**Kick-off: adjustable single-channel pipette, 20 to 200 µL**

Lab staff who pipette by hand for hours need a light, repairable air-displacement pipette in this volume range. It should be a mid-priced instrument. We plan 100,000 a year. Processes and suppliers are open.

**Metering**
- Set and read in steps of 1 µL, and hold the setting in use.
- Systematic error within 1.6 µL over the range, as ISO 8655-2 allows for 200 µL.
- A full tip hangs for 20 s without dripping.
- End to end in at most 20 turns, if it is set by turning, at 50 N mm or less.
- Recalibration from outside, without changing the displayed volume.

**Hand**
- Thumb force up to 12 N to the end of the measured stroke and up to 35 N to blow out the last drop. Total travel is at most 22 mm.
- The same hand ejects the tip with 25 N or less.
- It hangs on the index finger when the hand relaxes.
- Mass up to 100 g; length up to 265 mm at any setting, without a tip.
- Grip up to 25 mm wide and 37 mm deep, not counting finger support and controls.
- The lowest 50 mm, without a tip, enters a 13 mm tube.

**Tips**
- It takes standard 200 µL tips. Their seat is 4.75 mm across at the lower end and widens 0.07 mm per mm over 10 mm. Tips sit 7 mm deep.
- The tip's top rim measures 6.4 mm inside and 7.4 mm outside.
- Users press tips on from a rack with up to 30 N.

**Cleaning**
- The outside is wiped with 70% ethanol.
- The part that carries the tip comes off with simple hand tools and survives steam at 121 °C for 20 minutes.

**Design reasoning**

## What the thumb and the microlitre demand

Three requirements pull against each other: 200 µL within 22 mm of thumb travel, 1 µL steps, and a 1.6 µL error limit. The loads are 35 N on the button, 25 N on the ejector and 30 N upward on the tip seat.

A counter in tens wants 10 µL a turn, so piston diameter and thread pitch are chosen together.

| Choice | Taken | Rejected | Why it loses |
|---|---|---|---|
| Piston | 4 mm, 0.8 mm pitch | 3 mm | 200 / 7.07 = 28 mm of stroke |
| | | 5 mm, 0.5 mm pitch | 19.63 × 0.5 = 9.8 µL a turn, so 3.7 µL short at 200 |
| Setting | Variable rest position, fixed first stop | Fixed rest position, threaded first stop | The setting thread would carry the thumb's load at every stop |
| Reading | Three digit rings | Scale on the rod | 1 µL is only 0.08 mm |
| Ejection | Separate pusher | Third stage on the button | It would come after the 30 N of the blow-out, above the 25 N allowed for ejection |

A 4 mm piston has 12.57 mm² of area. A rated stroke of 16 mm sweeps 201.1 µL, which is 1.1 µL over and, before calibration, leaves 0.5 µL of the limit for piston tolerance, pitch error and the air cushion. The range takes 180 / 10 = 18 turns.

## A stroke between two hard faces

The brass spindle has an M5 x 0.8 thread in an acetal nut. The nut slides on two ribs in the handle and cannot turn. At rest the return spring holds it up against a ledge. Turning the button moves the spindle through the nut and changes the rest height. At every rest position the spring loads the thread the same way, so backlash does not enter the dose.

The rod's shoulder ends the measured stroke on a stop collar. A preloaded spring holds that collar up, and more force takes it down 3 mm to the ledge for blow-out.

With a shear modulus of 70 GPa, the spring rates are 0.17 N/mm (return) and 1.85 N/mm (blow-out):
- First stop: 48.9 mm × 0.17 + 2 N estimated seal drag = 10 N.
- Collar starts to move: 10 + 7.5 mm × 1.85 = 24 N. This jump is what the thumb feels.
- Second stop: 8.8 + 2 + 10.5 mm × 1.85 = 30 N.

The adjustment ends at 15 and 205 µL, so both rated ends can be reached. The 25.2 mm from hexagon to rod hub is the nut's 10 mm plus 19 turns of 0.8 mm.

## Reading the turns without braking them

The spindle's lower part is a 6 mm hexagon that slides through the units ring. It stays engaged over all 19.4 mm of travel. The units ring stands on the end of a fixed tube, so the sliding hexagon does not press on the other two rings.

Once a turn, two teeth move an eight-tooth pinion by a quarter turn. That moves the next ring's twenty teeth by two, which is one digit. Between carries, a locking disc lies against the pinion's long teeth.

A strip spring drops into ten flutes, one for each microlitre. It presses with about 3 N and reaches roughly 600 MPa, so it is spring steel.

## An air seal that stays put

The piston slides through a fixed O-ring. The gap is (6.6 − 4) / 2 = 1.3 mm for a 1.5 mm cord, a squeeze of 13%. The return spring presses on a follower, and the follower holds the ring on its floor so that it cannot shuttle.

Tip seat, air passage, cylinder and gland are one PVDF piece, with no joint that could leak between tip and seal. PVDF withstands the steam. The cone screws out by 13 mm flats.

It screws into a separate closure, because the counter must enter the handle from below. Tip loading pushes the closure up onto four ribs. Ejection pulls it down on two catches: (25 + 8) N / (2 × 4.4 × 0.7 mm²) = 5.4 MPa.

## Getting the tip off inside a slim grip

The pusher's stem runs in a channel behind the plunger, within the grip's depth. Its thin blade passes the counter and drives a sleeve around the cone. The sleeve's end has a 5.9 mm bore, so it covers the tip's whole rim. It stands 1.8 mm above a seated tip.

The pusher travels 8 mm. After 0.3 mm of free play the sleeve follows for 7.7 mm. A fork on the blade snaps over a stud on the sleeve, and a service tool's tooth in the fork's slit opens it for cleaning.

## Materials and processes at 100,000 a year

This volume pays for moulds, so metal is kept for pieces that must be straight, thin or springy.

| Pieces | Material | Process | What it asks of the shape |
|---|---|---|---|
| Handle, hook cover | ABS | Injection moulding | Drafted cores from both ends; hook cored out under its cover |
| Window | PC | Injection moulding, polished | Barbs clear of the digits |
| Tip cone | PVDF | Injection moulding on a polished pin | No parting line across the tip's seat |
| Closure, counter frame and lid | PA6-GF30 | Injection moulding | Unscrewing core in the closure; drafted tube and walls |
| Rings, stroke and calibration nuts, collar, rod, follower, piston head, pusher | Acetal | Injection moulding | Draft; cores or jaws for threads |
| Carry pinions | PA6 | Injection moulding | Unlike resin against the acetal rings |
| Cap, ejector sleeve | PP | Injection moulding | Bead that strips off the core; slide for the stud |
| Spindle | Brass C360 | Turned from hexagon bar | Thread relief |
| Piston | Stainless 316 | Turned ends, centreless ground | Plain cylinder with a lead-in |
| Pinion axle | Stainless 304 | Cut from stock | Stock diameter |
| Click spring | Stainless 301 | Stamped and bent | Bend radius of 0.8 mm in 0.12 mm strip |
| Three coil springs | Stainless 304 | Coiled | Clear of solid at full travel |

Two O-rings are bought: FKM 3.8 x 1.5 for the piston, and EPDM 16.5 x 1 as a dry brake on the calibration nut. That nut sets the first stop at 12.6 µL a turn and leaves the digits alone.

## Order of assembly

1. Run the stroke nut onto the spindle to a gauged height and insert both from below.
2. Build the counter on its frame, phased to the reading. Push it in, then the closure until it catches. Snap in the window.
3. From above add blow-out spring, collar and calibration nut with its brake ring. Press on the rod and snap on the cap.
4. Stand the cone upright with O-ring, follower, return spring and piston. Lower the handle over them and screw the cone in.
5. Drop in the ejector spring and pusher, latch the sleeve from below and press on the hook cover.
6. Test for leaks and calibrate by weighing water.

## Check against the brief

| Target | Verdict |
|---|---|
| 20 to 200 µL in 1 µL steps | Met: stops at 15 and 205 µL, ten clicks a turn |
| Setting holds in use | To be tested; the click spring and thread friction hold it |
| Error within 1.6 µL | Swept volume is 1.1 µL over at 200; delivered volume to be tested |
| Full tip hangs for 20 s | To be tested |
| 20 turns | Met: 18 over the rated range, 19 from stop to stop |
| 50 N mm to set | About 32 N mm estimated; to be tested |
| Recalibration from outside | Met: four tool holes in the nut's top face, under the button |
| 12 N and 35 N thumb force | About 10 and 30 N calculated; seal drag to be tested |
| 22 mm travel | Met: 19.4 mm, even at the 205 µL stop |
| 25 N to eject | About 17 N estimated; to be tested with tips |
| Hangs on the index finger | Met: the hook reaches about 22 mm ahead of the grip |
| 100 g | Met: 90 g by estimate |
| 265 mm | Met: 240.6 mm at the upper stop |
| Grip 25 × 37 mm | Met: 22.6 × 33 mm |
| Lowest 50 mm in a 13 mm tube | Met: 10.7 mm at most |
| Standard tips | Met on size; 30 N gives under 2 MPa in the cone's wall and 30 / (4 × 0.8 × 1.3 mm²) = 7 MPa on the closure's four seats |
| Ethanol wiping | To be tested, above all on the pressed ABS parts |
| Removal and steam | Comes off with a latch tool, not in the model yet, and a spanner; steam cycles to be tested |
| Mid-priced | Not costed |
| Repairable | In part: seal, piston and return spring come out with the cone, but one closure catch locks in a blind pocket and shuts the counter in; it needs a release opening |

These weak spots stay open:
- Forcing the button past its end stops can damage it. The torque it stands must be worked out, and a slipping clutch added if a hand exceeds it.
- The calibration thread has no upper stop. Four turns take the nut off its thread, though the rod keeps it captive. It needs an upper stop.
- Calibration shifts every volume equally, so it cannot correct the 0.5% surplus in slope. Centred, that leaves an error of 0.5 µL at each end of the range.
- With the sleeve off, pusher and spring are loose. With the cone off, piston and return spring must be caught. Both pairs need a retainer, or the buyer's answer on loose parts.
- The sleeve can tip slightly at the bottom of its travel, so chamfers on its flange and stud lead it back; repeated ejection must show that they do.

design.py (build123d, millimetres) builds the pieces and their assembly, and ends with product, the parts list, where each made piece names the folder of its shop programs. Its other words: bodies: what moves as one, the first standing still; joins: how the copies of a body hold; joints: a tree, each at 0 in the pose drawn; holds_by: the pair that keeps a setting, or hand, or load; stops: copies that meet at the end of a range; couples: gears, screws, belts and cables; followers: pushed along until they touch; springs: their two ends; order: each copy with the way it comes from, and how far; show: about six seconds of the product at work; stands: false if it is held, hung or bolted down; pushed: stays until it is moved on; bends: pressed aside as the other moves; yearly: how many are made in a year; spec: the ratings, loads, sizes and flows of such a product. Part 1 of 2:

FILE: design.py
"""Single-channel air-displacement pipette, 20 to 200 uL, drawn at 100 uL."""
from math import acos, cos, pi, radians, sin, tan

from build123d import *


# Heights are measured along the piston's axis from the handle's mouth; the hook points to -x.
DRAFT, PLAY, FIT, MARGIN, EDGE = 0.55, 0.25, 0.1, 0.3, 0.5  # of mouldings: draft, running and locating play, overtravel of a catch, edge radius
TILT = 45

# Metering: a 4 mm piston on an M5 x 0.8 spindle gives 10 uL a turn
PISTON_D, SPINDLE_D, LEAD, UL_A_TURN = 4, 5, 0.8, 10
LEAST, SETTING, MOST, SPARE = 20, 100, 200, 5  # uL; the stops lie SPARE beyond the rated range
BLOW_OUT, EJECT = 3, 8
STROKE, RATED_STROKE, FULL_STROKE, SHORT_STROKE = (ul / UL_A_TURN * LEAD for ul in (SETTING, MOST, MOST + SPARE, LEAST - SPARE))

# Handle
HALF_W, FLAT_X, CREASE, STEP = 11, 4, (9.8, 9.3), (10.2, 8.8)
FRONT, REAR, REAR_HALF_W = (12.7, 13.3), (18.3, 19.7), 6.6  # at the mouth and at HEIGHT
HEIGHT, CHANNEL_TOP, ABOVE = 122, 99, 130
ROOM_HALF_W, ROOM_FRONT, ROOM_REAR, ROOM_REAR_HALF_W = 9.4, 11.2, 16.8, 5.1
PARTITION, CHANNEL_FLOOR = (9.1, 10.45), 79
RIB_W, RIB_R = 1.3, 7.4  # the stroke nut's guides
LEDGE, LEDGE_T, LEDGE_HOLE, CHAMBER_D = 91.5, 2, 8.8, 16.7
WINDOW_Z, WINDOW, RECESS, PANE_T = 42.5, (6.4, 23), (8.8, 25.4), 1
STRIP_W, STRIP_PROUD = 7.8, 0.3  # the raised band above the window
SEAT_X, SEAT_PROUD = (-5.5, 12.4), 0.8  # two pairs of ribs, on whose ends the closure seats
CATCH_W, CATCH_Z, CATCH_H, CATCH_BARB, CATCH_T = 4.4, 23.7, 2.8, 0.7, 1.5  # an opening in the far wall and a pocket opposite it

# Finger hook: its top and underside in the middle plane, and half its plan
ROOF = [(11, 116.8), (4, 118.1), (-4, 119), (-13, 119.7), (-20.5, 120), (-26, 119.1), (-30.7, 116.2), (-33.7, 112), (-35.4, 106.5)]
ARCH = [(-5, 102), (-8.3, 106), (-13, 110.6), (-17, 113.3), (-21.5, 114.5), (-26, 114.1), (-29.8, 112), (-32.2, 109.3), (-33.2, 107.2)]
HOOK_PLAN = [(-5.5, 10), (-21, 8.5), (-30, 6.6), (-34.4, 3.6), (-35.6, 0)]
ROOF_CROWN, ARCH_CROWN = 120, 36
COVER_X, COVER_HALF_W, COVER_PROUD, COVER_SUNK = (-10.6, -31), (7.4, 5), 1.2, 0.7
PEG_X, PEG_D, PEG_Z, CRUSH = -21.3, 3, 115.5, 0.2
POCKET_X, POCKET, POCKET_FLOOR = -15, (6.4, 11), 2.4  # cores out the hook's root

TIP, TIP_D, TIP_TAPER, TIP_L = -89, 4.75, 0.07, 12
CONE_THREAD, CONE_PITCH, CONE_THREAD_L, CONE_D, CONE_FLATS = 12, 1.5, 9, 14, 13  # six turns draw its shoulder against the closure
GLAND, GLAND_D, CORD, ORING_BORE = -7, 6.6, 1.5, 3.8  # the ring is squeezed 13 % and has silicone grease
CYLINDER_FLOOR, CYLINDER_D, PASSAGE_D, SHANK_D = -31, (4.4, 4.9), (1.8, 3), (6.4, 8)  # each from below
FOLLOWER_D, FOLLOWER_H = 6.4, 2.5
CLOSURE_REAR, CLOSURE_WALL, CLOSURE_BORE, CLOSURE_PRESS = 13.3, 1.8, 9.4, 0.04  # the last at each rib's end

# Ejector
SLEEVE_END, SLEEVE_NECK, SLEEVE_HEAD, SLEEVE_WALL, SLEEVE_BORE = -80.2, -19.5, -12.5, 1.2, 5.9
SLEEVE_OVALS = [(0, 4.8, 4.8), (0, 5.6, 5.6), (1.6, 10, 8.6), (1.7, 10.3, 8.8)]  # centre and half axes at end, neck, head and flange
FLANGE, FLANGE_T = -0.3, 2.4
STEM_X, STEM_HALF_W, PAD_Z, PAD_TIP, PAD_TOP = (10.8, 17.3), (6.6, 5), 110.5, 26, (116.4, 113.6)
BLADE_X, BLADE_W, FORK_SLIT, FORK_TOP = (14.3, 15.8), 6, 1, 20
LATCH_X, LATCH_Z, LATCH_H, LATCH_NECK, LATCH_BARB, LATCH_RAMP = (13.7, 16.4), 3.8, 1.5, 1.4, 0.7, 0.9  # clear of the handle when the ejector is down
EJECTOR_X, EJECTOR_SEAT, PAD_HOLLOW, STEM_WALL = 12.5, 97, 22, 1.3

# Counter
UNITS_Z, RING_PITCH, DIGITS, DRUM_R, DRUM_H = 51.6, 6, 10, 7.7, 2.6
MODULE, RING_TEETH, PINION_TEETH, BACKLASH, LOCK_R, GEAR_H, END_PLAY = 0.7, 20, 8, 0.11, 7.4, 0.95, 0.2
BASE, BASE_T, FRAME_TOP, LID_T, TUBE_D, TUBE_BORE, TUBE_TOP = 27, 3, 62, 2, 10, 8, 53.2
JOURNAL_D, LID_PEGS, LID_PEG_D, LID_HOLE = 9.6, ((9.4, 5.2), (9.4, -5.2)), 1.6, 1.58
AXLE_D, AXLE_L, CROWN_R, FLUTE_R, FLUTE_DEPTH = 1.5, 35.8, 6.5, 2, 0.35
LEAF_T, LEAF_H, LEAF_L, LEAF_SPAN, LEAF_R, LEAF_FLAT, LEAF_ANGLE, LEAF_PRELOAD = 0.12, 6.5, 13.6, 12, 0.8, 0.5, 40, 0.2
LEAF_FREE = 3  # degrees that its V is bent further than it sits; 0.3 of preload at half height, 3 N and 630 MPa on a land

# Plunger
ROD_D, ROD_HEAD_D, CAP_Z, CAP_D, CAP_H, CAP_DOME = 10.4, 15.8, 136.2, 18.8, 6.5, 0.5
CAP_FLUTES, CAP_FLUTE_R, CAP_FLUTE_DEPTH, CAP_TURN = 10, 30, 0.5, 9
HUB_D, ROD_HOLLOW, KEY_W, KEY_H, CAP_ROOM, BEAD = 8, 7, 1.6, 1.2, 5, 0.36
HEX_AF, HEX_L, SPIGOT_D, SPIGOT_L, RELIEF_D, RELIEF_L, SOCKET_D, SOCKET_L = 6, 32, 4, 8, 3.8, 1.6, 3, 4
HEX_END_D = 5.4  # inside the chamfer that finds the units ring
NUT_D, NUT_H, BOSS_D, BOSS_H, PISTON_L, HEAD_D, HEAD_H, HEAD_GRIP, CHAMFER = 16.6, 7, 7.6, 3, 62, 7, 6, 4.5, 0.4
COLLAR_H, LIP_T, COLLAR_FLANGE_T = 12.5, 1.5, 1.5
TOP_THREAD, TOP_PITCH, CAL_THREAD_L, CAL_NUT_H, TOOL_CIRCLE, TOOL_HOLE = 18, 1, 5, 7.5, 14, 1.3
BRAKE_BORE, BRAKE_CORD, GROOVE_D, GROOVE_W = 16.5, 1, 16.6, 1.5  # a dry O-ring, squeezed 16 %, keeps the calibration

# Heights and sizes that follow
CLOSURE = FLANGE + FLANGE_T
CONE_TOP = CLOSURE + CONE_THREAD_L
RINGS, LID_TOP = BASE + BASE_T, FRAME_TOP + LID_T
AXLE_X = MODULE * (RING_TEETH + PINION_TEETH) / 2
ROOT_R = MODULE * (RING_TEETH / 2 - 1.25)
BAND = RING_PITCH - DRUM_H
LEAF_RISE = (2 * LEAF_R + LEAF_T) * (1 - cos(radians(LEAF_ANGLE))) + LEAF_FLAT * sin(radians(LEAF_ANGLE))
LEAF_X, LEAF_Z = CROWN_R - FLUTE_DEPTH - LEAF_PRELOAD + LEAF_RISE, FRAME_TOP - LEAF_H - MARGIN
CHAMBER = LEDGE + LEDGE_T
COLLAR = CHAMBER + BLOW_OUT
CAL_NUT = COLLAR + COLLAR_H
THREAD_END, THREAD_TOP, ROD_BORE = CAL_NUT - TOP_PITCH, CAL_NUT + CAL_THREAD_L - TOP_PITCH, ROD_D + 0.7
HUB_END, SHOULDER = LEDGE + BOSS_H + STROKE - SHORT_STROKE, COLLAR + LIP_T + STROKE
HEX_TOP = LEDGE - NUT_H - (FULL_STROKE - STROKE)
SPINDLE, THREAD_L = HEX_TOP - HEX_L, HUB_END - HEX_TOP
SPINDLE_L = HEX_L + THREAD_L + SPIGOT_L
HEAD, FOLLOWER = SPINDLE - HEAD_H, GLAND + CORD

# Coil springs: wire, outside diameter, active coils, free length, fitted length; the return spring lifts with 5.6 N or more against 2 N of seal drag
RETURN_SPRING = (0.6, 6.2, 38, 82, HEAD - FOLLOWER - FOLLOWER_H)
BLOW_OUT_SPRING = (1.3, 16.3, 4, 21.5, CAL_NUT - COLLAR_FLANGE_T - CHAMBER)
EJECTOR_SPRING = (0.5, 3.4, 36, 39, EJECTOR_SEAT - LID_TOP)

ON_BASE = (Align.CENTER, Align.CENTER, Align.MIN)
FROM_X = (Align.MIN, Align.CENTER)


def lean(height):
    """What a drafted wall moves over this height."""
    return height * tan(radians(DRAFT))


def level(z):
    return Plane.XY.offset(z)


def profile(*points, plane=Plane.XZ):
    """A closed outline; on XZ, the half section of a round piece."""
    return plane * Face(Wire.make_polygon(points))


def both_sides(*points):
    """The corners of an outline that is symmetric about its first axis."""
    return [*((u, -v) for u, v in points), *reversed(points)]


def grip_section(z, front, rear):
    """The handle's outside: a round front, two facets a side, and the ejector channel behind a step."""
    with BuildSketch(level(z)) as sketch:
        with BuildLine():
            ThreePointArc((-FLAT_X, HALF_W), (-front, 0), (-FLAT_X, -HALF_W))
            ThreePointArc((rear - 0.6, REAR_HALF_W), (rear, 0), (rear - 0.6, -REAR_HALF_W))
            for side in (1, -1):
                Polyline([(x, side * y) for x, y in ((-FLAT_X, HALF_W), (FLAT_X, HALF_W), CREASE, STEP, (rear - 0.6, REAR_HALF_W))])
        make_face()
        fillet(sketch.vertices().group_by(Axis.X)[-1], 1.5)
    return sketch.sketch.face()


def room(z, play=0):
    """The handle's inside at height z, less the play of what fits in it."""
    with BuildSketch() as sketch:
        with BuildLine():
            ThreePointArc((-FLAT_X, ROOM_HALF_W), (-ROOM_FRONT, 0), (-FLAT_X, -ROOM_HALF_W))
            Polyline(both_sides((-FLAT_X, ROOM_HALF_W), (FLAT_X, ROOM_HALF_W), (ROOM_REAR, ROOM_REAR_HALF_W)))
        make_face()
        if lean(z) + play:
            offset(amount=-lean(z) - play, kind=Kind.INTERSECTION)
    return sketch.sketch.face()


def between(x0, x1, width=40):
    """A band across the section, from x0 to x1."""
    return profile(*both_sides((x0, width / 2), (x1, width / 2)), plane=Plane.XY)


def seated_room(z, play=0):
    """The room above the closure, between the four ribs that seat it"""
    half = RIB_W / 2 + lean(z - BASE) + play
    with BuildSketch() as sketch:
        add(room(z, play))
        for x in SEAT_X:
            add(between(x - half, x + half), mode=Mode.SUBTRACT)
        add(room(z, SEAT_PROUD + play))
    return sketch.sketch.face()


def catch_openings():
    """One blade forms the opening in the far wall and the blind pocket in the near one"""
    near, half = lean(CATCH_Z) - ROOM_HALF_W - CATCH_BARB - FIT, CATCH_W / 2 + MARGIN
    plan = profile((-half, near), (half, near), (half + 1, HALF_W + 1), (-half - 1, HALF_W + 1), plane=level(CATCH_Z))
    return Solid.extrude(plan, (0, 0, CATCH_H + FIT))


def sky(lift=0):
    """All that lies above the handle's crowned top."""
    with BuildPart() as part:
        with BuildSketch(Plane.XZ):
            with BuildLine():
                Spline(ROOF)
                Polyline(ROOF[-1], (-45, ROOF[-1][1]), (-45, 135), (ROOF[0][0], 135), ROOF[0])
            make_face()
        revolve(axis=Axis((0, 0, HEIGHT - ROOF_CROWN), (1, 0, 0)), revolution_arc=20)
    return part.solid().rotate(Axis((0, 0, HEIGHT - ROOF_CROWN), (1, 0, 0)), -10).translate((0, 0, lift))


def finger_room(lift=0):
    """All that lies under the hook's crowned arch and round its tip."""
    (x, z), crown = ARCH[-1], Axis((0, 0, ARCH[4][1] + ARCH_CROWN), (1, 0, 0))
    with BuildPart() as part:
        with BuildSketch(Plane.XZ):
            with BuildLine():
                arch = Spline(ARCH)
                TangentArc(ARCH[-1], (x - 2.4, z + 0.4), tangent=arch % 1)
                Polyline((x - 2.4, z + 0.4), (-45, z + 0.4), (-45, 90), (ARCH[0][0], 90), ARCH[0])
            make_face()
        revolve(axis=crown, revolution_arc=50)
    return part.solid().rotate(crown, -25).translate((0, 0, lift))


def cover_plan(play=0):
    with BuildSketch(level(CHANNEL_TOP)) as sketch:
        Polygon(*both_sides((COVER_X[1] - play, COVER_HALF_W[1] + play), (COVER_X[0] + play, COVER_HALF_W[0] + play)), align=None)
        fillet(sketch.vertices().group_by(Axis.X)[0], 4.2 + play)
        fillet(sketch.vertices().group_by(Axis.X)[-1], 1 + play)
    return sketch.sketch.face()


def lower_hollow():
    """The handle's inside up to the ledge: counter room, nut room with its ribs, ejector room"""
    z = LID_TOP + MARGIN  # clear of the counter, so that the closure bears only on its own seats
    with BuildPart() as part:
        extrude(room(0), BASE, taper=DRAFT)
        extrude(level(BASE) * seated_room(BASE), z - BASE, dir=(0, 0, 1), taper=DRAFT)
        loft([room(0, -EDGE), Pos(0, 0, 1) * room(1, FIT)], ruled=True)  # lead-in for the sleeve's flange
        with BuildSketch(level(z)):
            add(seated_room(z) & between(-20, PARTITION[0]))
            with Locations((0, RIB_R + 2), (0, -RIB_R - 2)):
                Rectangle(RIB_W, 4, mode=Mode.SUBTRACT)
            with Locations((-NUT_D / 2 - 2.7, 0)):
                Rectangle(4, RIB_W, mode=Mode.SUBTRACT)
        extrude(amount=LEDGE - z, taper=DRAFT)
        with BuildSketch(level(z)):
            add(seated_room(z) & between(PARTITION[1], 20))
        extrude(amount=CHANNEL_FLOOR - z, taper=DRAFT)
    return part.part


def spring_chamber():
    """The bore above the ledge, with the calibration nut's thread and a plain mouth for its brake ring"""
    r, mouth = CHAMBER_D / 2, (TOP_THREAD + PLAY) / 2
    with BuildPart() as part:
        revolve(profile((0, LEDGE), (LEDGE_HOLE / 2, LEDGE), (LEDGE_HOLE / 2, CHAMBER), (r, CHAMBER), (r + lean(THREAD_END - CHAMBER), THREAD_END),
                        (TOP_THREAD / 2, THREAD_END), (TOP_THREAD / 2, THREAD_TOP), (mouth, THREAD_TOP), (mouth + lean(ABOVE - THREAD_TOP), ABOVE), (0, ABOVE)), Axis.Z)
    return part.part


def upper_hollow():
    """What is taken from the handle's top: spring chamber, ejector channel, the cover's seat."""
    wall = STEM_X[0] - 2 * FIT - lean(CHANNEL_TOP - CHANNEL_FLOOR)
    with BuildPart() as part:
        extrude(cover_plan(FIT), ABOVE - CHANNEL_TOP)
        add(sky(-COVER_SUNK), mode=Mode.INTERSECT)
        with BuildSketch(level(HEIGHT)):
            with Locations((POCKET_X, 0)):
                RectangleRounded(*POCKET, 1.5)
        pocket = extrude(amount=-15, taper=DRAFT, mode=Mode.PRIVATE)
        add(pocket - finger_room(POCKET_FLOOR))
        with Locations((PEG_X, 0, PEG_Z - PEG_D)):
            Cylinder(PEG_D / 2, 10, align=ON_BASE)
        add(spring_chamber())
        with BuildSketch(level(CHANNEL_TOP)):
            Polygon(*both_sides((wall, STEM_HALF_W[0] + 0.5), (STEM_X[1] + 0.4, STEM_HALF_W[1] + 0.3)), align=None)
        extrude(amount=CHANNEL_FLOOR - CHANNEL_TOP, taper=DRAFT)
        extrude(profile((wall, CHANNEL_TOP), (PAD_TIP, CHANNEL_TOP), (PAD_TIP, ABOVE), (wall - lean(ABOVE - CHANNEL_TOP), ABOVE)), HALF_W + 1, both=True)
    return part.part


def handle_body():
    """Grip and hook before they are cored out, with the raised bands, the window and the catch openings."""
    with BuildPart() as hook:
        with BuildSketch(level(ARCH[0][1])):
            with BuildLine():
                outline = Spline(HOOK_PLAN + [(x, -y) for x, y in HOOK_PLAN[-2::-1]])
                Line(outline @ 0, outline @ 1)
            make_face()
        extrude(amount=HEIGHT - ARCH[0][1])
        add(finger_room(), mode=Mode.SUBTRACT)
        fillet(hook.edges().filter_by(GeomType.BSPLINE).filter_by(lambda e: e.center().X < -6 and e.center().Z < HEIGHT - 1), EDGE)
    with BuildPart() as handle:
        loft([grip_section(z, front, rear) for z, front, rear in zip((0, HEIGHT), FRONT, REAR)], ruled=True)
        add(hook.part)
        add(sky(), mode=Mode.SUBTRACT)
        fillet(handle.faces().filter_by(GeomType.REVOLUTION).sort_by(SortBy.AREA)[-1].edges(), EDGE)
        fillet(handle.faces().sort_by(Axis.Z)[0].edges(), EDGE / 2)
        with BuildSketch(Plane.XZ.offset(HALF_W), Plane((0, HALF_W, 0), (-1, 0, 0), (0, 1, 0))):
            with Locations((0, WINDOW_Z + RECESS[1] / 2 + FIT)):
                Rectangle(STRIP_W, ABOVE - WINDOW_Z - RECESS[1] / 2, align=(Align.CENTER, Align.MIN))
        add(extrude(amount=STRIP_PROUD, taper=45, mode=Mode.PRIVATE) - sky(-EDGE - FIT))
        for size, depth in ((RECESS, PANE_T), (WINDOW, 3)):
            with BuildSketch(Plane.XZ.offset(HALF_W)):
                with Locations((0, WINDOW_Z)):
                    Rectangle(*size)
            extrude(amount=-depth, mode=Mode.SUBTRACT)
        add(catch_openings(), mode=Mode.SUBTRACT)
    return handle.part


def make_handle():
    with BuildPart() as handle:
        add(handle_body())
        add(lower_hollow(), mode=Mode.SUBTRACT)
        add(upper_hollow(), mode=Mode.SUBTRACT)
    return handle.part


def make_hook_cover():
    with BuildPart() as cover:
        extrude(cover_plan(), ABOVE - CHANNEL_TOP)
        add(sky(-COVER_SUNK), mode=Mode.INTERSECT)
        add(sky(COVER_PROUD), mode=Mode.SUBTRACT)
        fillet(cover.faces().sort_by(Axis.Z)[-1].edges(), EDGE)
        with BuildSketch(level(PEG_Z)), Locations((PEG_X, 0)):  # peg with six crush ribs
            Circle(PEG_D / 2 - FIT)
            with PolarLocations((PEG_D + CRUSH) / 2 - 0.4, 6):
                Circle(0.4)
        extrude(amount=4.5)
    return cover.part


def make_window():
    """A flat pane, bowed to snap its two barbs behind the wall."""
    end, wall = WINDOW[1] / 2 - 0.05, HALF_W - ROOM_HALF_W + lean(WINDOW_Z + WINDOW[1] / 2) + MARGIN / 2
    with BuildPart() as window:
        Box(RECESS[0] - 2 * FIT, PANE_T, RECESS[1] - 2 * FIT, align=(Align.CENTER, Align.MIN, Align.CENTER))
        barb = profile((PANE_T, end - 1), (wall + 0.7, end - 1), (wall + 0.7, end - 0.1), (wall + 0.15, end + 0.4), (wall, end + 0.4), (wall, end), (PANE_T, end), plane=Plane.YZ)
        extrude(barb, 1.5, both=True)
        mirror(about=Plane.XY)
    return window.part


def make_tip_cone():
    """Tip seat, air passage, cylinder and seal gland in one; the gland's bore runs on, with no shoulder, to guide follower and spring"""
    seat, r, crest, gland = TIP + TIP_L, CONE_D / 2, CONE_THREAD / 2, GLAND_D / 2
    mouth = gland + lean(CONE_TOP - FOLLOWER)
    with BuildPart() as cone:
        revolve(profile((0, TIP), (TIP_D / 2, TIP), ((TIP_D + TIP_TAPER * TIP_L) / 2, seat), (SHANK_D[0] / 2, seat + 1), (SHANK_D[1] / 2, GLAND - 8),
                        (r - FIT, GLAND + 4), (r, CLOSURE), (crest, CLOSURE), (crest, CONE_TOP - 0.8), (crest - 0.8, CONE_TOP), (0, CONE_TOP)), Axis.Z)
        revolve(profile((0, TIP), (PASSAGE_D[0] / 2, TIP), (PASSAGE_D[1] / 2, CYLINDER_FLOOR - 1), (CYLINDER_D[0] / 2, CYLINDER_FLOOR), (CYLINDER_D[1] / 2, GLAND), (gland, GLAND),
                        (gland, FOLLOWER), (mouth, CONE_TOP - 1), (mouth + CHAMFER, CONE_TOP), (0, CONE_TOP)), Axis.Z, mode=Mode.SUBTRACT)
        fillet(cone.edges().filter_by(GeomType.CIRCLE).group_by(Axis.Z)[0].sort_by(SortBy.RADIUS)[-1], 0.3)
        for side in (1, -1):  # spanner flats
            flat = [(side * x, z) for x, z in ((CONE_FLATS / 2, CLOSURE), (CONE_FLATS / 2 - lean(12), CLOSURE - 12), (r + 1, CLOSURE - 12), (r + 1, CLOSURE))]
            extrude(profile(*flat, plane=Plane.YZ), r, both=True, mode=Mode.SUBTRACT)
    return cone.part


def sleeve_body(wall, start, end):
    """The sleeve's round tube, flaring into an oval head; with a wall, its inside."""
    heights = (start, SLEEVE_NECK + wall / 3, SLEEVE_HEAD + wall / 3, end)
    return Solid.make_loft([Wire.make_ellipse(a - wall, b - wall, Plane((x, 0, z))) for z, (x, a, b) in zip(heights, SLEEVE_OVALS)], ruled=True)


def make_ejector_sleeve():
    neck, head, top = LATCH_NECK / 2, LATCH_NECK / 2 + LATCH_BARB, LATCH_Z + LATCH_H
    with BuildPart() as sleeve:
        add(sleeve_body(0, SLEEVE_END, FLANGE))
        fillet(sleeve.edges().filter_by_position(Axis.Z, SLEEVE_NECK - 1, SLEEVE_HEAD + 1).filter_by(lambda e: e.is_closed), 4)
        with BuildSketch(level(FLANGE)):
            add(room(CLOSURE, PLAY))
        extrude(amount=FLANGE_T - EDGE)
        extrude(level(CLOSURE - EDGE) * room(CLOSURE, PLAY), EDGE, dir=(0, 0, 1), taper=45)  # leads the flange back into the handle's mouth
        add(sleeve_body(SLEEVE_WALL, SLEEVE_END + 1.5, CLOSURE), mode=Mode.SUBTRACT)
        with Locations((0, 0, SLEEVE_END)):  # under the 6.4 mm collar of tip 200
            Cylinder(SLEEVE_BORE / 2, 2, align=ON_BASE, mode=Mode.SUBTRACT)
        with BuildSketch(Plane.YZ.offset(LATCH_X[0])):  # flat seat and barbed stud for the pusher's fork
            stud = both_sides((CLOSURE - EDGE, BLADE_W / 2), (CLOSURE, BLADE_W / 2), (CLOSURE, neck), (LATCH_Z, neck), (LATCH_Z, head), (LATCH_Z + MARGIN, head), (top, neck - FIT))
            Polygon(*((y, z) for z, y in reversed(stud)), align=None)
        extrude(amount=LATCH_X[1] - LATCH_X[0])
        ramp = profile((LATCH_X[0], LATCH_Z + MARGIN), (LATCH_X[0] + LATCH_RAMP, top), (LATCH_X[0], top))  # leads the stud back past the closure's edge
        extrude(ramp, head, both=True, mode=Mode.SUBTRACT)
    return sleeve.part


def pad_top(x):
    return PAD_TOP[0] + (PAD_TOP[1] - PAD_TOP[0]) * (x - STEM_X[0]) / (PAD_TIP - STEM_X[0])


def pusher_hollow():
    """The stem and pad are cored out from the handle's side"""
    x, wall, foot = STEM_X[0], STEM_WALL, CHANNEL_FLOOR + EJECT
    with BuildPart() as part:
        extrude(profile((x, foot - 1), (BLADE_X[1], foot - 1), (BLADE_X[1], PAD_Z + wall), (PAD_HOLLOW, PAD_Z + wall + FIT), (PAD_HOLLOW, pad_top(PAD_HOLLOW) - wall), (x, pad_top(x) - wall)), 8, both=True)
        plan = profile(*both_sides((x, STEM_HALF_W[0] - wall), (BLADE_X[1], STEM_HALF_W[1] - 0.9), (PAD_HOLLOW, STEM_HALF_W[1] - 1.2)), plane=level(foot - 1))
        extrude(plan, 40, dir=(0, 0, 1), mode=Mode.INTERSECT)
    return part.part


def make_ejector_pusher():
    """Its blade ends in a fork, which stands clear of the handle while the ejector is held down.

    The service tool's tooth then goes into the slit and spreads both prongs, with 3 N each, off the sleeve's stud
    """
    x, foot, end = STEM_X[0], CHANNEL_FLOOR + EJECT, CLOSURE + MARGIN
    jaw, eye, eye_top = LATCH_NECK / 2 + FIT, LATCH_NECK / 2 + LATCH_BARB + FIT, LATCH_Z + LATCH_H + EDGE
    with BuildPart() as pusher:
        with BuildSketch(level(PAD_Z - 1)) as plan:
            Polygon(*both_sides((x, STEM_HALF_W[0] + 0.4), (PAD_TIP, STEM_HALF_W[1] + 0.7)), align=None)
            fillet(plan.vertices().group_by(Axis.X)[-1], 4.5)
        extrude(amount=10)
        extrude(profile((x, PAD_Z - 0.2), (PAD_TIP + 1, PAD_Z), (PAD_TIP + 1, pad_top(PAD_TIP + 1)), (x, pad_top(x))), 8, both=True, mode=Mode.INTERSECT)
        faces = pusher.faces().sort_by(Axis.Z)
        fillet([edge for edge in faces[0].edges() + faces[-1].edges() if edge.center().X > x + 1], 0.7)
        with BuildSketch(level(foot)) as stem:
            Polygon(*both_sides(*zip(STEM_X, STEM_HALF_W)), align=None)
            fillet(stem.vertices().group_by(Axis.X)[-1], 0.6)
        extrude(amount=PAD_Z + 1 - foot)
        add(pusher_hollow(), mode=Mode.SUBTRACT)
        with BuildSketch(Plane.YZ.offset(BLADE_X[0])) as blade:  # blade and fork
            with Locations((0, end)):
                Rectangle(BLADE_W, EJECTOR_SEAT + 1.5 - end, align=(Align.CENTER, Align.MIN))
            chamfer(blade.vertices().group_by(Axis.Y)[0], CHAMFER)
            fork = both_sides((end, jaw + MARGIN), (end + CHAMFER, jaw), (LATCH_Z, jaw), (LATCH_Z, eye), (eye_top, eye), (eye_top, FORK_SLIT / 2), (FORK_TOP, FORK_SLIT / 2))
            Polygon(*((y, z) for z, y in reversed(fork)), align=None, mode=Mode.SUBTRACT)
        extrude(amount=BLADE_X[1] - BLADE_X[0])
        extrude(profile((BLADE_X[0], end), (BLADE_X[0] + EDGE, end), (BLADE_X[0], end + 1)), BLADE_W, both=True, mode=Mode.SUBTRACT)  # lead-in
        with BuildSketch(Plane.YZ.offset(BLADE_X[0])) as cheeks:  # the spring's pocket
            with Locations((0, EJECTOR_SEAT + 1.5)):
                Rectangle(BLADE_W, EJECTOR_SEAT + 0.5 - LID_TOP - EJECT, align=(Align.CENTER, Align.MAX))
            with Locations((0, EJECTOR_SEAT)):
                Rectangle(BLADE_W - 2.2, EJECTOR_SEAT, align=(Align.CENTER, Align.MAX), mode=Mode.SUBTRACT)
            chamfer(cheeks.vertices().group_by(Axis.Y)[0].sort_by(Axis.X)[1:3], 0.6)
        extrude(amount=x + 0.5 - BLADE_X[0])
    return pusher.part


def make_bottom_closure():
    """Carries the cone's thread. Five rib ends are pressed into the handle until they meet its seats, and two opposed catches lock them there"""
    r, bore, wall, root = CONE_THREAD / 2, CLOSURE_BORE / 2, CLOSURE_WALL, CONE_TOP + 1.3
    face = ROOM_HALF_W - lean(CATCH_Z)
    with BuildPart() as closure:
        with BuildSketch(level(CLOSURE)):
            add(room(CLOSURE + 2, FIT) & between(-20, CLOSURE_REAR))
        extrude(amount=2)
        with BuildSketch(level(CLOSURE)):
            add(between(-20, SEAT_X[1], wall))
            for x in SEAT_X:
                add(between(x - wall / 2, x + wall / 2))
            add(room(CLOSURE, -CLOSURE_PRESS), mode=Mode.INTERSECT)
        extrude(amount=BASE - CLOSURE, taper=DRAFT)
        revolve(profile((0, CLOSURE), (r + wall + FIT, CLOSURE), (r + wall, root), (bore + wall, root + r - bore), (bore + wall - lean(BASE - root), BASE), (0, BASE)), Axis.Z)
        with BuildSketch(level(CLOSURE + 2)):  # the catches' roots
            Rectangle(CATCH_W + 0.8, 2 * (ROOM_HALF_W - lean(CLOSURE + 2) - FIT))
        extrude(amount=root - CLOSURE - 2, taper=DRAFT)
        with BuildSketch(level(root)):
            with Locations(*((0, side * (ROOM_HALF_W - lean(root) - FIT - CATCH_T / 2)) for side in (1, -1))):
                Rectangle(CATCH_W + 0.8 - 2 * lean(root - CLOSURE - 2), CATCH_T)
        extrude(amount=CATCH_Z + CATCH_H - root, taper=DRAFT)
        for side in (1, -1):
            barb = [(face - MARGIN, CATCH_Z), (face + CATCH_BARB, CATCH_Z), (face + CATCH_BARB, CATCH_Z + EDGE), (face - MARGIN, CATCH_Z + CATCH_H)]
            extrude(profile(*((side * y, z) for y, z in barb), plane=Plane.YZ), CATCH_W / 2, both=True)
        revolve(profile((0, CLOSURE), (r, CLOSURE), (r, CONE_TOP + EDGE), (bore, CONE_TOP + EDGE + r - bore), (bore - lean(BASE - root), BASE), (0, BASE)), Axis.Z, mode=Mode.SUBTRACT)
    return closure.part


def tube_r(z):
    """The radius of the frame's tube, on which the rings turn."""
    return TUBE_D / 2 - lean(z - RINGS)


def make_counter_frame():
    """Base with a guide for the ejector's blade, bearing tube, three walls and two pegs for the lid"""
    outline = seated_room(RINGS, FIT) - between(BLADE_X[0] - PLAY, 20, BLADE_W + 2 * PLAY)
    with BuildPart() as frame:
        with BuildSketch(level(BASE)):
            add(outline)
        extrude(amount=BASE_T)
        with BuildSketch(level(RINGS)):
            add(between(-20, -5, 11))
            add(between(4.5, 11.4) - between(0, 20, 8))
            add(outline, mode=Mode.INTERSECT)
            Circle(DRUM_R + 0.4, mode=Mode.SUBTRACT)
        extrude(amount=FRAME_TOP - RINGS, taper=DRAFT)
        revolve(profile((0, RINGS), (tube_r(RINGS), RINGS), (tube_r(TUBE_TOP), TUBE_TOP), (0, TUBE_TOP)), Axis.Z)
        revolve(profile((0, BASE), (TUBE_BORE / 2 + 1, BASE), (TUBE_BORE / 2, BASE + 2), (TUBE_BORE / 2 - lean(TUBE_TOP - BASE), TUBE_TOP), (0, TUBE_TOP)), Axis.Z, mode=Mode.SUBTRACT)
        with BuildSketch(level(FRAME_TOP)):  # seat of the click spring
            add(between(0, LEAF_X + LEAF_T + lean(LEAF_H), LEAF_L + MARGIN))
        extrude(amount=LEAF_Z - FRAME_TOP, taper=DRAFT, mode=Mode.SUBTRACT)
        with BuildSketch(level(FRAME_TOP)):  # relief, so that only its ends bear
            add(between(0, LEAF_X + 1.4, LEAF_SPAN))
        extrude(amount=LEAF_Z - FRAME_TOP - 1, taper=DRAFT, mode=Mode.SUBTRACT)
        with Locations((AXLE_X, 0, RINGS)):
            Hole((AXLE_D + FIT) / 2, BASE_T - 1)
        with Locations(level(FRAME_TOP)), Locations(*LID_PEGS):
            Cylinder(LID_PEG_D / 2, LID_T - FIT, align=ON_BASE)
        chamfer(frame.edges().group_by(Axis.Z)[-1], 0.2)
    return frame.part


def make_counter_lid():
    """Pressed on the frame's pegs; bears the units ring and the axle, and seats the ejector spring"""
    with BuildPart() as lid:
        with BuildSketch():
            add(seated_room(LID_TOP, FIT) & between(-20, BLADE_X[0] - PLAY))
            Circle(JOURNAL_D / 2 + FIT, mode=Mode.SUBTRACT)
            with Locations((AXLE_X, 0)):
                Circle((AXLE_D + FIT) / 2, mode=Mode.SUBTRACT)
            with Locations(*LID_PEGS):
                Circle(LID_HOLE / 2, mode=Mode.SUBTRACT)
        extrude(amount=LID_T)
        with Locations((EJECTOR_X, 0, LID_T)):
            Cone(1.1, 0.9, 9, align=ON_BASE)
        chamfer(lid.edges().group_by(Axis.Z)[-1], 0.6)
    return lid.part


def tooth(count, tip):
    """One involute tooth of 20 degrees, pointing along x."""
    pitch = MODULE * count / 2
    base, root = pitch * cos(radians(20)), pitch - 1.4 * MODULE

    def flank(r, side):
        roll = acos(min(base / r, 1))
        half = (pi * MODULE / 2 - BACKLASH) / (2 * pitch) + tan(radians(20)) - radians(20) - tan(roll) + roll
        return r * cos(half), side * r * sin(half)

    with BuildSketch() as sketch:
        with BuildLine():
            for side in (1, -1):
                ThreePointArc(*(flank(r, side) for r in (base, (base + tip) / 2, tip)))
            Polyline(flank(base, 1), flank(root, 1), flank(root, -1), flank(base, -1))
            ThreePointArc(flank(tip, 1), (tip, 0), flank(tip, -1))
        make_face()
    return sketch.sketch.face()


def digit_ring(z, low, high, driven, carries, end_play=0):
    """A drum from low to high about its digits, which stand at height z: twenty teeth above it, locking disc and two carry teeth below."""
    step, top = 360 / RING_TEETH, DRUM_H / 2
    with BuildPart() as ring:
        revolve(profile((0, low), (DRUM_R, low), (DRUM_R - lean(high - low), high), (0, high)), Axis.Z)
        with BuildSketch(level(-top)):  # a tick for each digit
            with PolarLocations(DRUM_R, DIGITS, start_angle=270):
                Circle(0.25)
        extrude(amount=high + top, mode=Mode.SUBTRACT)
        if driven:
            with BuildSketch(level(top)):
                Circle(ROOT_R)
                with PolarLocations(0, RING_TEETH, start_angle=step / 2):
                    add(tooth(RING_TEETH, LOCK_R))
            extrude(amount=GEAR_H)
        if carries:
            with BuildSketch(level(-top)):
                Circle(LOCK_R)
                Polygon((0, 0), *((10, 10 * tan(radians(k * step))) for k in (0.5, 1.5)), align=None, mode=Mode.SUBTRACT)
            extrude(amount=-GEAR_H)
            with BuildSketch(level(-top)):
                with PolarLocations(0, 2, start_angle=step / 2, angular_range=2 * step):
                    add(tooth(RING_TEETH, LOCK_R))
            extrude(amount=GEAR_H - BAND + 0.2)
            with Locations((0, 0, GEAR_H - BAND - top + end_play)):
                Cylinder(ROOT_R, BAND - GEAR_H - end_play, align=ON_BASE)
        bore = [(tube_r(z + h) + PLAY / 2, h) for h in (-12, TUBE_TOP - z)]
        revolve(profile((0, bore[0][1]), *bore, (0, bore[1][1])), Axis.Z, mode=Mode.SUBTRACT)
    return ring.part


def make_units_ring():
    """It stands on the tube's end and runs in the lid, so that the spindle's drag never loads the rings below"""
    high, top, mouth = 3, FRAME_TOP - END_PLAY - UNITS_Z, TUBE_BORE / 2 - 0.2
    with BuildPart() as ring:
        add(digit_ring(UNITS_Z, -DRUM_H / 2, high, driven=False, carries=True, end_play=END_PLAY))
        with BuildSketch(level(high)):  # crown with a flute for each click
            Circle(CROWN_R)
            with PolarLocations(CROWN_R - FLUTE_DEPTH + FLUTE_R, DIGITS):
                Circle(FLUTE_R, mode=Mode.SUBTRACT)
        extrude(amount=top - high, taper=DRAFT)
        with Locations((0, 0, top)):  # journal
            Cone(JOURNAL_D / 2, JOURNAL_D / 2 - lean(LID_T), LID_T, align=ON_BASE)
        revolve(profile((0, top - 1.5), (mouth - 1, top - 1.5), (mouth, top), (mouth + lean(LID_T), top + LID_T), (0, top + LID_T)), Axis.Z, mode=Mode.SUBTRACT)  # lead-in
        with BuildSketch(level(top)):  # slides on the spindle's hexagon
            RegularPolygon((HEX_AF + MARGIN) / 2, 6, major_radius=False)
        extrude(amount=TUBE_TOP - UNITS_Z - top, taper=DRAFT, mode=Mode.SUBTRACT)
    return ring.part


def make_tens_ring():
    return digit_ring(UNITS_Z - RING_PITCH, -DRUM_H / 2, DRUM_H / 2, driven=True, carries=True)


def make_hundreds_ring():
    z = UNITS_Z - 2 * RING_PITCH
    return digit_ring(z, RINGS - z, DRUM_H / 2, driven=True, carries=False)


def make_carry_pinion():
    """Eight teeth; every other one stops short of the locking disc"""
    with BuildPart() as pinion:
        for count, start, height in ((PINION_TEETH, 0, BAND - GEAR_H - 2 * PLAY), (PINION_TEETH // 2, 360 / PINION_TEETH, BAND - PLAY)):
            with BuildSketch():
                Circle(MODULE * (PINION_TEETH / 2 - 1.25))
                with PolarLocations(0, count, start_angle=start):
                    add(tooth(PINION_TEETH, MODULE * (PINION_TEETH / 2 + 1)))
            extrude(amount=height)
        Hole(AXLE_D / 2 + FIT)
    return pinion.part


def make_pinion_axle():
    with BuildPart() as axle:
        Cylinder(AXLE_D / 2, AXLE_L, align=ON_BASE)
    return axle.part


def make_click_spring():
    """A straight leaf with a V in its middle"""
    r = LEAF_R + LEAF_T / 2
    half_v = 2 * r * sin(radians(LEAF_ANGLE)) + LEAF_FLAT * cos(radians(LEAF_ANGLE))
    with BuildPart() as leaf:
        with BuildSketch():
            with BuildLine():
                foot = Line((LEAF_T / 2, -LEAF_L / 2), (LEAF_T / 2, -half_v))
                bend = JernArc(foot @ 1, foot % 1, r, LEAF_ANGLE)
                flank = Line(bend @ 1, bend @ 1 + (bend % 1) * LEAF_FLAT)
                JernArc(flank @ 1, flank % 1, r, -LEAF_ANGLE)
                mirror(about=Plane.XZ)
            trace(line_width=LEAF_T)
        extrude(amount=LEAF_H)
    return leaf.part


def make_spindle():
    r, end, c, spigot = SPINDLE_D / 2, HEX_L + THREAD_L, CHAMFER, SPIGOT_D / 2
    with BuildPart() as spindle:
        with BuildSketch():
            RegularPolygon(HEX_AF / 2, 6, major_radius=False)
        extrude(amount=HEX_L)
        revolve(profile((HEX_END_D / 2, 0), (HEX_END_D / 2 + 1, 0), (HEX_END_D / 2 + 1, 1)), Axis.Z, mode=Mode.SUBTRACT)
        revolve(profile((0, HEX_L), (RELIEF_D / 2, HEX_L), (RELIEF_D / 2, HEX_L + RELIEF_L), (r, HEX_L + RELIEF_L), (r, end - r + spigot), (spigot, end),
                        (spigot, SPINDLE_L - c), (spigot - c, SPINDLE_L), (0, SPINDLE_L)), Axis.Z)
        revolve(profile((0, 0), (SOCKET_D / 2 + c, 0), (SOCKET_D / 2, c), (SOCKET_D / 2, SOCKET_L), (0, SOCKET_L + SOCKET_D / 2 / tan(radians(59)))), Axis.Z, mode=Mode.SUBTRACT)
    return spindle.part


def make_stroke_nut():
    """Its notches run on the handle's ribs"""
    with BuildPart() as nut:
        with BuildSketch(level(NUT_H)):
            Circle(NUT_D / 2)
            with PolarLocations(RIB_R - lean(LEDGE - LID_TOP) - 0.15, 2, start_angle=90):
                Rectangle(3, RIB_W + 2 * lean(LEDGE - LID_TOP) + PLAY, align=FROM_X, mode=Mode.SUBTRACT)
        extrude(amount=-2.8)
        Cone(4.3, 4.4, NUT_H, align=ON_BASE)
        with Locations((0, 0, NUT_H)):
            Cone(BOSS_D / 2, BOSS_D / 2 - FIT, BOSS_H, align=ON_BASE)
        Hole(SPINDLE_D / 2)
    return nut.part


def make_stop_collar():
    """The first stop; its mouth leads the rod's shoulder in"""
    r, under = ROD_BORE / 2, COLLAR_H - COLLAR_FLANGE_T
    mouth = r + lean(COLLAR_H - LIP_T)
    with BuildPart() as collar:
        revolve(profile((HUB_D / 2 + 0.2, 0), (r + 1, 0), (r + 1 + lean(under), under), (CHAMBER_D / 2 - FIT, under), (CHAMBER_D / 2 - FIT, COLLAR_H),
                        (mouth + EDGE, COLLAR_H), (mouth, under), (r, LIP_T), (HUB_D / 2 + 0.2, LIP_T)), Axis.Z)
    return collar.part


def make_calibration_nut():
    """Guides the rod and sets the first stop; its thread bears only the blow-out spring's 14 N, and its groove carries the brake ring"""
    r, crest, lip = ROD_BORE / 2, TOP_THREAD / 2, CAL_THREAD_L + GROOVE_W
    with BuildPart() as nut:
        revolve(profile((r, 0), (crest, 0), (crest, CAL_THREAD_L), (GROOVE_D / 2, CAL_THREAD_L), (GROOVE_D / 2, lip), (crest - FIT, lip), (crest - FIT, CAL_NUT_H),
                        (r + lean(CAL_NUT_H), CAL_NUT_H)), Axis.Z)
        with Locations((0, 0, CAL_NUT_H)), PolarLocations(TOOL_CIRCLE / 2, 4, start_angle=45):
            Hole(TOOL_HOLE / 2, CAL_NUT_H - CAL_THREAD_L)
    return nut.part


def make_button_rod():
    shoulder, skirt, seat, bore = SHOULDER - HUB_END, CAP_Z + 0.2 - HUB_END, SPIGOT_L, SPIGOT_D / 2 - 0.05
    top, r, head = CAP_Z + CAP_ROOM - HUB_END, ROD_D / 2, ROD_HEAD_D / 2
    with BuildPart() as rod:
        revolve(profile((bore, CHAMFER), (bore + CHAMFER, 0), (HUB_D / 2 - 0.6, 0), (HUB_D / 2 - FIT, 1), (HUB_D / 2, shoulder), (r, shoulder), (r + lean(top - 2.5 - shoulder), top - 2.5),
                        (head - 1.4, top - 2.5), (head - 1.3, skirt), (head - BEAD, skirt), (head - BEAD, skirt + 0.7), (head, skirt + 0.7 + BEAD), (head, top),
                        (ROD_HOLLOW / 2 + lean(top - seat), top), (ROD_HOLLOW / 2, seat + 1.5), (1, seat + 1.5), (1, seat), (bore, seat)), Axis.Z)
        with Locations((0, 0, top - KEY_H - FIT)):  # keyway for the cap
            Box(ROD_HEAD_D + 1, KEY_W + 2 * FIT, 2, align=ON_BASE, mode=Mode.SUBTRACT)
    return rod.part


def make_button_cap():
    r, seat = CAP_D / 2, ROD_HEAD_D / 2 + 0.06
    with BuildPart() as cap:
        with BuildSketch(Plane.XZ) as section:
            with BuildLine():
                Polyline((0, CAP_H + CAP_DOME), (0, 0), (r, 0), (r - 0.15, CAP_H))
                TangentArc((0, CAP_H + CAP_DOME), (r - 0.15, CAP_H), tangent=(1, 0))
            make_face()
            fillet(section.vertices().sort_by(Axis.X)[-2], 1.2)
            fillet(section.vertices().sort_by(Axis.X)[-1], EDGE)
        revolve(axis=Axis.Z)
        with PolarLocations(r - CAP_FLUTE_DEPTH + CAP_FLUTE_R, CAP_FLUTES, start_angle=-CAP_TURN):
            Cone(CAP_FLUTE_R, CAP_FLUTE_R + 0.15, CAP_H + 1, align=ON_BASE, mode=Mode.SUBTRACT)
        revolve(profile((0, 0), (seat - FIT, 0), (seat - BEAD, 0.6), (seat - BEAD, 0.9), (seat, 0.9 + BEAD), (seat - lean(CAP_ROOM - 1), CAP_ROOM), (0, CAP_ROOM)), Axis.Z, mode=Mode.SUBTRACT)  # snap bead
        with Locations((0, 0, CAP_ROOM - KEY_H)):  # key
            Box(ROD_HEAD_D + 0.4, KEY_W, KEY_H, align=ON_BASE)
    return cap.part


def make_piston():
    r = PISTON_D / 2
    with BuildPart() as piston:
        revolve(profile((0, 0), (r - CHAMFER, 0), (r, 1), (r, PISTON_L - CHAMFER), (r - CHAMFER, PISTON_L), (0, PISTON_L)), Axis.Z)
    return piston.part


def make_piston_head():
    """Seats the return spring; its pointed pip centres it in the spindle"""
    r, pip, bore = HEAD_D / 2, SOCKET_D / 2 - FIT, PISTON_D / 2 - 0.05
    with BuildPart() as head:
        revolve(profile((bore, 0), (r, 0), (r - lean(HEAD_H), HEAD_H - CHAMFER), (r - CHAMFER, HEAD_H), (pip, HEAD_H), (pip, HEAD_H + 1.5),
                        (pip - 0.7, HEAD_H + 3), (0, HEAD_H + 3), (0, HEAD_GRIP), (bore, HEAD_GRIP)), Axis.Z)
    return head.part


def make_seal_follower():
    """Slides in the gland, so that the return spring keeps the O-ring on its floor; a funnel leads the piston in"""
    r, bore = FOLLOWER_D / 2, (PISTON_D + PLAY) / 2
    with BuildPart() as follower:
        revolve(profile((bore, 0), (r, 0), (r, FOLLOWER_H), (bore + MARGIN, FOLLOWER_H), (bore, FOLLOWER_H - 1)), Axis.Z)
    return follower.part


def o_ring(bore, cord):
    with BuildPart() as ring:
        Torus((bore + cord) / 2, cord / 2)
    return ring.part


def make_o_ring():
    return o_ring(ORING_BORE, CORD)


def make_brake_ring():
    return o_ring(BRAKE_BORE, BRAKE_CORD)


def coil(wire, outer, coils, free, fitted):
    with BuildPart() as spring:
        Cylinder(outer / 2, fitted, align=ON_BASE)
        Hole(outer / 2 - wire)
    return spring.part


def make_return_spring():
    return coil(*RETURN_SPRING)


def make_blow_out_spring():
    return coil(*BLOW_OUT_SPRING)


def make_ejector_spring():
    return coil(*EJECTOR_SPRING)


POSE = Pos(0, 0, TIP_D / 2 * sin(radians(TILT))) * Rot(0, TILT, 0) * Pos(0, 0, -TIP)


def at(z, x=0, y=0):
    return POSE * Pos(x, y, z)


def spot(z, x=0, y=0):
    return [round(v, 4) for v in at(z, x, y).position]


def way(x, y, z):
    return [round(v, 6) for v in Vector(x, y, z).rotate(Axis.Y, TILT)]

if __name__ == "__main__":
    pinion = make_carry_pinion()
    assembly = Compound(children=[
        at(0) * make_handle(),  # Handle-1
        at(0) * make_hook_cover(),  # Hook cover-1
        at(WINDOW_Z, y=-HALF_W) * make_window(),  # Window-1
        at(0) * make_bottom_closure(),  # Bottom closure-1
        at(0) * make_tip_cone(),  # Tip cone-1
        at(GLAND + CORD / 2) * make_o_ring(),  # O-ring-1
        at(FOLLOWER) * make_seal_follower(),  # Seal follower-1
        at(FOLLOWER + FOLLOWER_H) * make_return_spring(),  # Return spring-1
        at(HEAD + HEAD_GRIP - PISTON_L) * make_piston(),  # Piston-1
        at(HEAD) * make_piston_head(),  # Piston head-1
        at(0) * make_counter_frame(),  # Counter frame-1
        at(FRAME_TOP) * make_counter_lid(),  # Counter lid-1
        at(UNITS_Z) * make_units_ring(),  # Units ring-1
        at(UNITS_Z - RING_PITCH) * make_tens_ring(),  # Tens ring-1
        at(UNITS_Z - 2 * RING_PITCH) * make_hundreds_ring(),  # Hundreds ring-1
        *[at(UNITS_Z - k * RING_PITCH + DRUM_H / 2 + FIT, AXLE_X) * pinion for k in (1, 2)],  # Carry pinion
        at(BASE + 1, AXLE_X) * make_pinion_axle(),  # Pinion axle-1
        at(LEAF_Z, LEAF_X) * make_click_spring(),  # Click spring-1
        at(SPINDLE) * make_spindle(),  # Spindle-1
        at(LEDGE - NUT_H) * make_stroke_nut(),  # Stroke nut-1
        at(CHAMBER) * make_blow_out_spring(),  # Blow-out spring-1
        at(COLLAR) * make_stop_collar(),  # Stop collar-1
        at(CAL_NUT) * make_calibration_nut(),  # Calibration nut-1
        at(CAL_NUT + CAL_THREAD_L + GROOVE_W / 2) * make_brake_ring(),  # Brake ring-1
        at(HUB_END) * make_button_rod(),  # Button rod-1
        at(CAP_Z) * make_button_cap(),  # Button cap-1
        at(LID_TOP, EJECTOR_X) * make_ejector_spring(),  # Ejector spring-1
        at(0) * make_ejector_pusher(),  # Ejector pusher-1
        at(0) * make_ejector_sleeve(),  # Ejector sleeve-1
    ])

UP, DOWN = way(0, 0, 1), way(0, 0, -1)
WHITE, BLUE, BLACK = "#f0efea plastic", "#1d587f plastic", "black plastic"
ACETAL, STAINLESS = "acetal (POM)", "stainless steel 304"
TURN_DOWN, TURN_UP = ((ul - SETTING) / UL_A_TURN * 360 for ul in (LEAST - SPARE, MOST + SPARE))
SECOND_STOP = FULL_STROKE + BLOW_OUT


def made(name, material, finish, **more):
    return {name: {"folder": name.lower().replace(" ", "_").replace("-", "_"), "material": material, "finish": finish, **more}}


def thread(male, d, pitch, start, end):
    return {"male": male, "d": d, "pitch": pitch, "from": [0, 0, start], "to": [0, 0, end]}


THREADS = {
    "Handle": [thread(False, TOP_THREAD, TOP_PITCH, THREAD_END, THREAD_TOP)],
    "Calibration nut": [thread(True, TOP_THREAD, TOP_PITCH, 0, CAL_THREAD_L)],
    "Bottom closure": [thread(False, CONE_THREAD, CONE_PITCH, CLOSURE, CONE_TOP + EDGE)],
    "Tip cone": [thread(True, CONE_THREAD, CONE_PITCH, CLOSURE, CONE_TOP)],
    "Stroke nut": [thread(False, SPINDLE_D, LEAD, 0, NUT_H + BOSS_H)],
    "Spindle": [thread(True, SPINDLE_D, LEAD, HEX_L + RELIEF_L, HEX_L + THREAD_L)],
}


def hinge(name, x=0):
    return {"name": name, "type": "hinge", "on": "handle", "moves": name, "at": spot(UNITS_Z, x), "axis": UP}


def slide(name, z, ends, x=0, **more):
    return {"name": name, "type": "slide", "on": "handle", "moves": name, "at": spot(z, x), "axis": DOWN, "range": ends, **more}


def put(copy, side, travel, **more):
    return {"put": [copy], "from": side, "travel": travel, **more}


def thumb(act, joint, start, end, grip, where, by, curve):
    return {"act": act, "joint": joint, "from": start, "to": end, "grip": grip, "at": where, "hold": "Handle-1", "by": by, "curve": curve, "source": "worked"}


CAP_TOP, SEAL, CLICK = spot(CAP_Z + CAP_H + CAP_DOME), ["O-ring-1", "Piston-1"], 360 / DIGITS

product = {
    "name": "Single-channel adjustable micropipette, 20 to 200 uL",
    "yearly": 100000,
    "pieces": {
        **made("Handle", "ABS", WHITE, threads=THREADS["Handle"]),
        **made("Hook cover", "ABS", BLUE),
        **made("Window", "PC", "clear"),
        **made("Bottom closure", "PA6-GF30", BLACK, threads=THREADS["Bottom closure"]),
        **made("Tip cone", "PVDF", BLACK, threads=THREADS["Tip cone"]),
        "O-ring": {"bought": f"ORING {ORING_BORE}x{CORD}", "material": "rubber FKM"},
        **made("Seal follower", ACETAL, WHITE),
        **made("Return spring", STAINLESS, "stainless steel"),
        **made("Piston", "stainless steel 316", "stainless steel"),
        **made("Piston head", ACETAL, WHITE),
        **made("Counter frame", "PA6-GF30", BLACK),
        **made("Counter lid", "PA6-GF30", BLACK),
        **made("Units ring", ACETAL, BLACK),
        **made("Tens ring", ACETAL, BLACK),
        **made("Hundreds ring", ACETAL, BLACK),
        **made("Carry pinion", "PA6", WHITE),
        **made("Pinion axle", STAINLESS, "stainless steel"),
        **made("Click spring", "stainless spring steel 301", "stainless steel", flexible=True),
        **made("Spindle", "brass C360", "brass", threads=THREADS["Spindle"]),
        **made("Stroke nut", ACETAL, WHITE, threads=THREADS["Stroke nut"]),
        **made("Blow-out spring", STAINLESS, "stainless steel"),
        **made("Stop collar", ACETAL, WHITE),
        **made("Calibration nut", ACETAL, WHITE, threads=THREADS["Calibration nut"]),
        "Brake ring": {"bought": f"ORING {BRAKE_BORE}x{BRAKE_CORD}", "material": "rubber EPDM"},
        **made("Button rod", ACETAL, WHITE),
        **made("Button cap", "PP", BLUE),
        **made("Ejector spring", STAINLESS, "stainless steel"),
        **made("Ejector pusher", ACETAL, BLUE),
        **made("Ejector sleeve", "PP", BLUE),
    },
    "bodies": {
        "handle": ["Handle-1"],
        "plunger": ["Stroke nut-1"],
        "volume": ["Spindle-1", "Button rod-1", "Button cap-1"],
        "piston": ["Piston-1", "Piston head-1"],
        "collar": ["Stop collar-1"],
        "calibration": ["Calibration nut-1", "Brake ring-1"],
        "units": ["Units ring-1"],
        "first carry": ["Carry pinion-1"],
        "tens": ["Tens ring-1"],
        "second carry": ["Carry pinion-2"],
        "hundreds": ["Hundreds ring-1"],
        "ejector": ["Ejector pusher-1", "Ejector sleeve-1"],
    },
    "joins": [
        ["Hook cover-1", "Handle-1", "press"], ["Window-1", "Handle-1", "snap"], ["Bottom closure-1", "Handle-1", "press"], ["Bottom closure-1", "Handle-1", "snap"],
        ["Piston head-1", "Piston-1", "press"], ["Button rod-1", "Spindle-1", "press"], ["Button cap-1", "Button rod-1", "snap"],
        ["Counter lid-1", "Counter frame-1", "press"], ["Ejector sleeve-1", "Ejector pusher-1", "snap"],
    ],
    "joints": [
        # Nothing locks the plunger: it works at every setting, with its whole stroke at the top one; the return spring holds it up
        slide("plunger", LEDGE, [0, SECOND_STOP], after={"volume": TURN_UP}, holds_by=["Piston head-1", "Spindle-1"]),
        {"name": "volume", "type": "screw", "on": "plunger", "moves": "volume", "at": spot(LEDGE), "axis": UP, "pitch": LEAD, "range": [TURN_DOWN, TURN_UP],
         "holds_by": ["Click spring-1", "Units ring-1"]},
        slide("piston", GLAND, [STROKE - FULL_STROKE, STROKE + BLOW_OUT]),
        slide("collar", COLLAR, [-TOP_PITCH, BLOW_OUT]),
        # 12.6 uL a turn; upward no stop ends it: four turns take it off its thread, captive on the rod
        {"name": "calibration", "type": "screw", "on": "handle", "moves": "calibration", "at": spot(CAL_NUT), "axis": UP, "pitch": TOP_PITCH, "range": [-360, 360],
         "holds_by": ["Brake ring-1", "Handle-1"]},
        hinge("units"), hinge("first carry", AXLE_X), hinge("tens"), hinge("second carry", AXLE_X), hinge("hundreds"),
        slide("ejector", CHANNEL_TOP, [0, EJECT], EJECTOR_X),
    ],
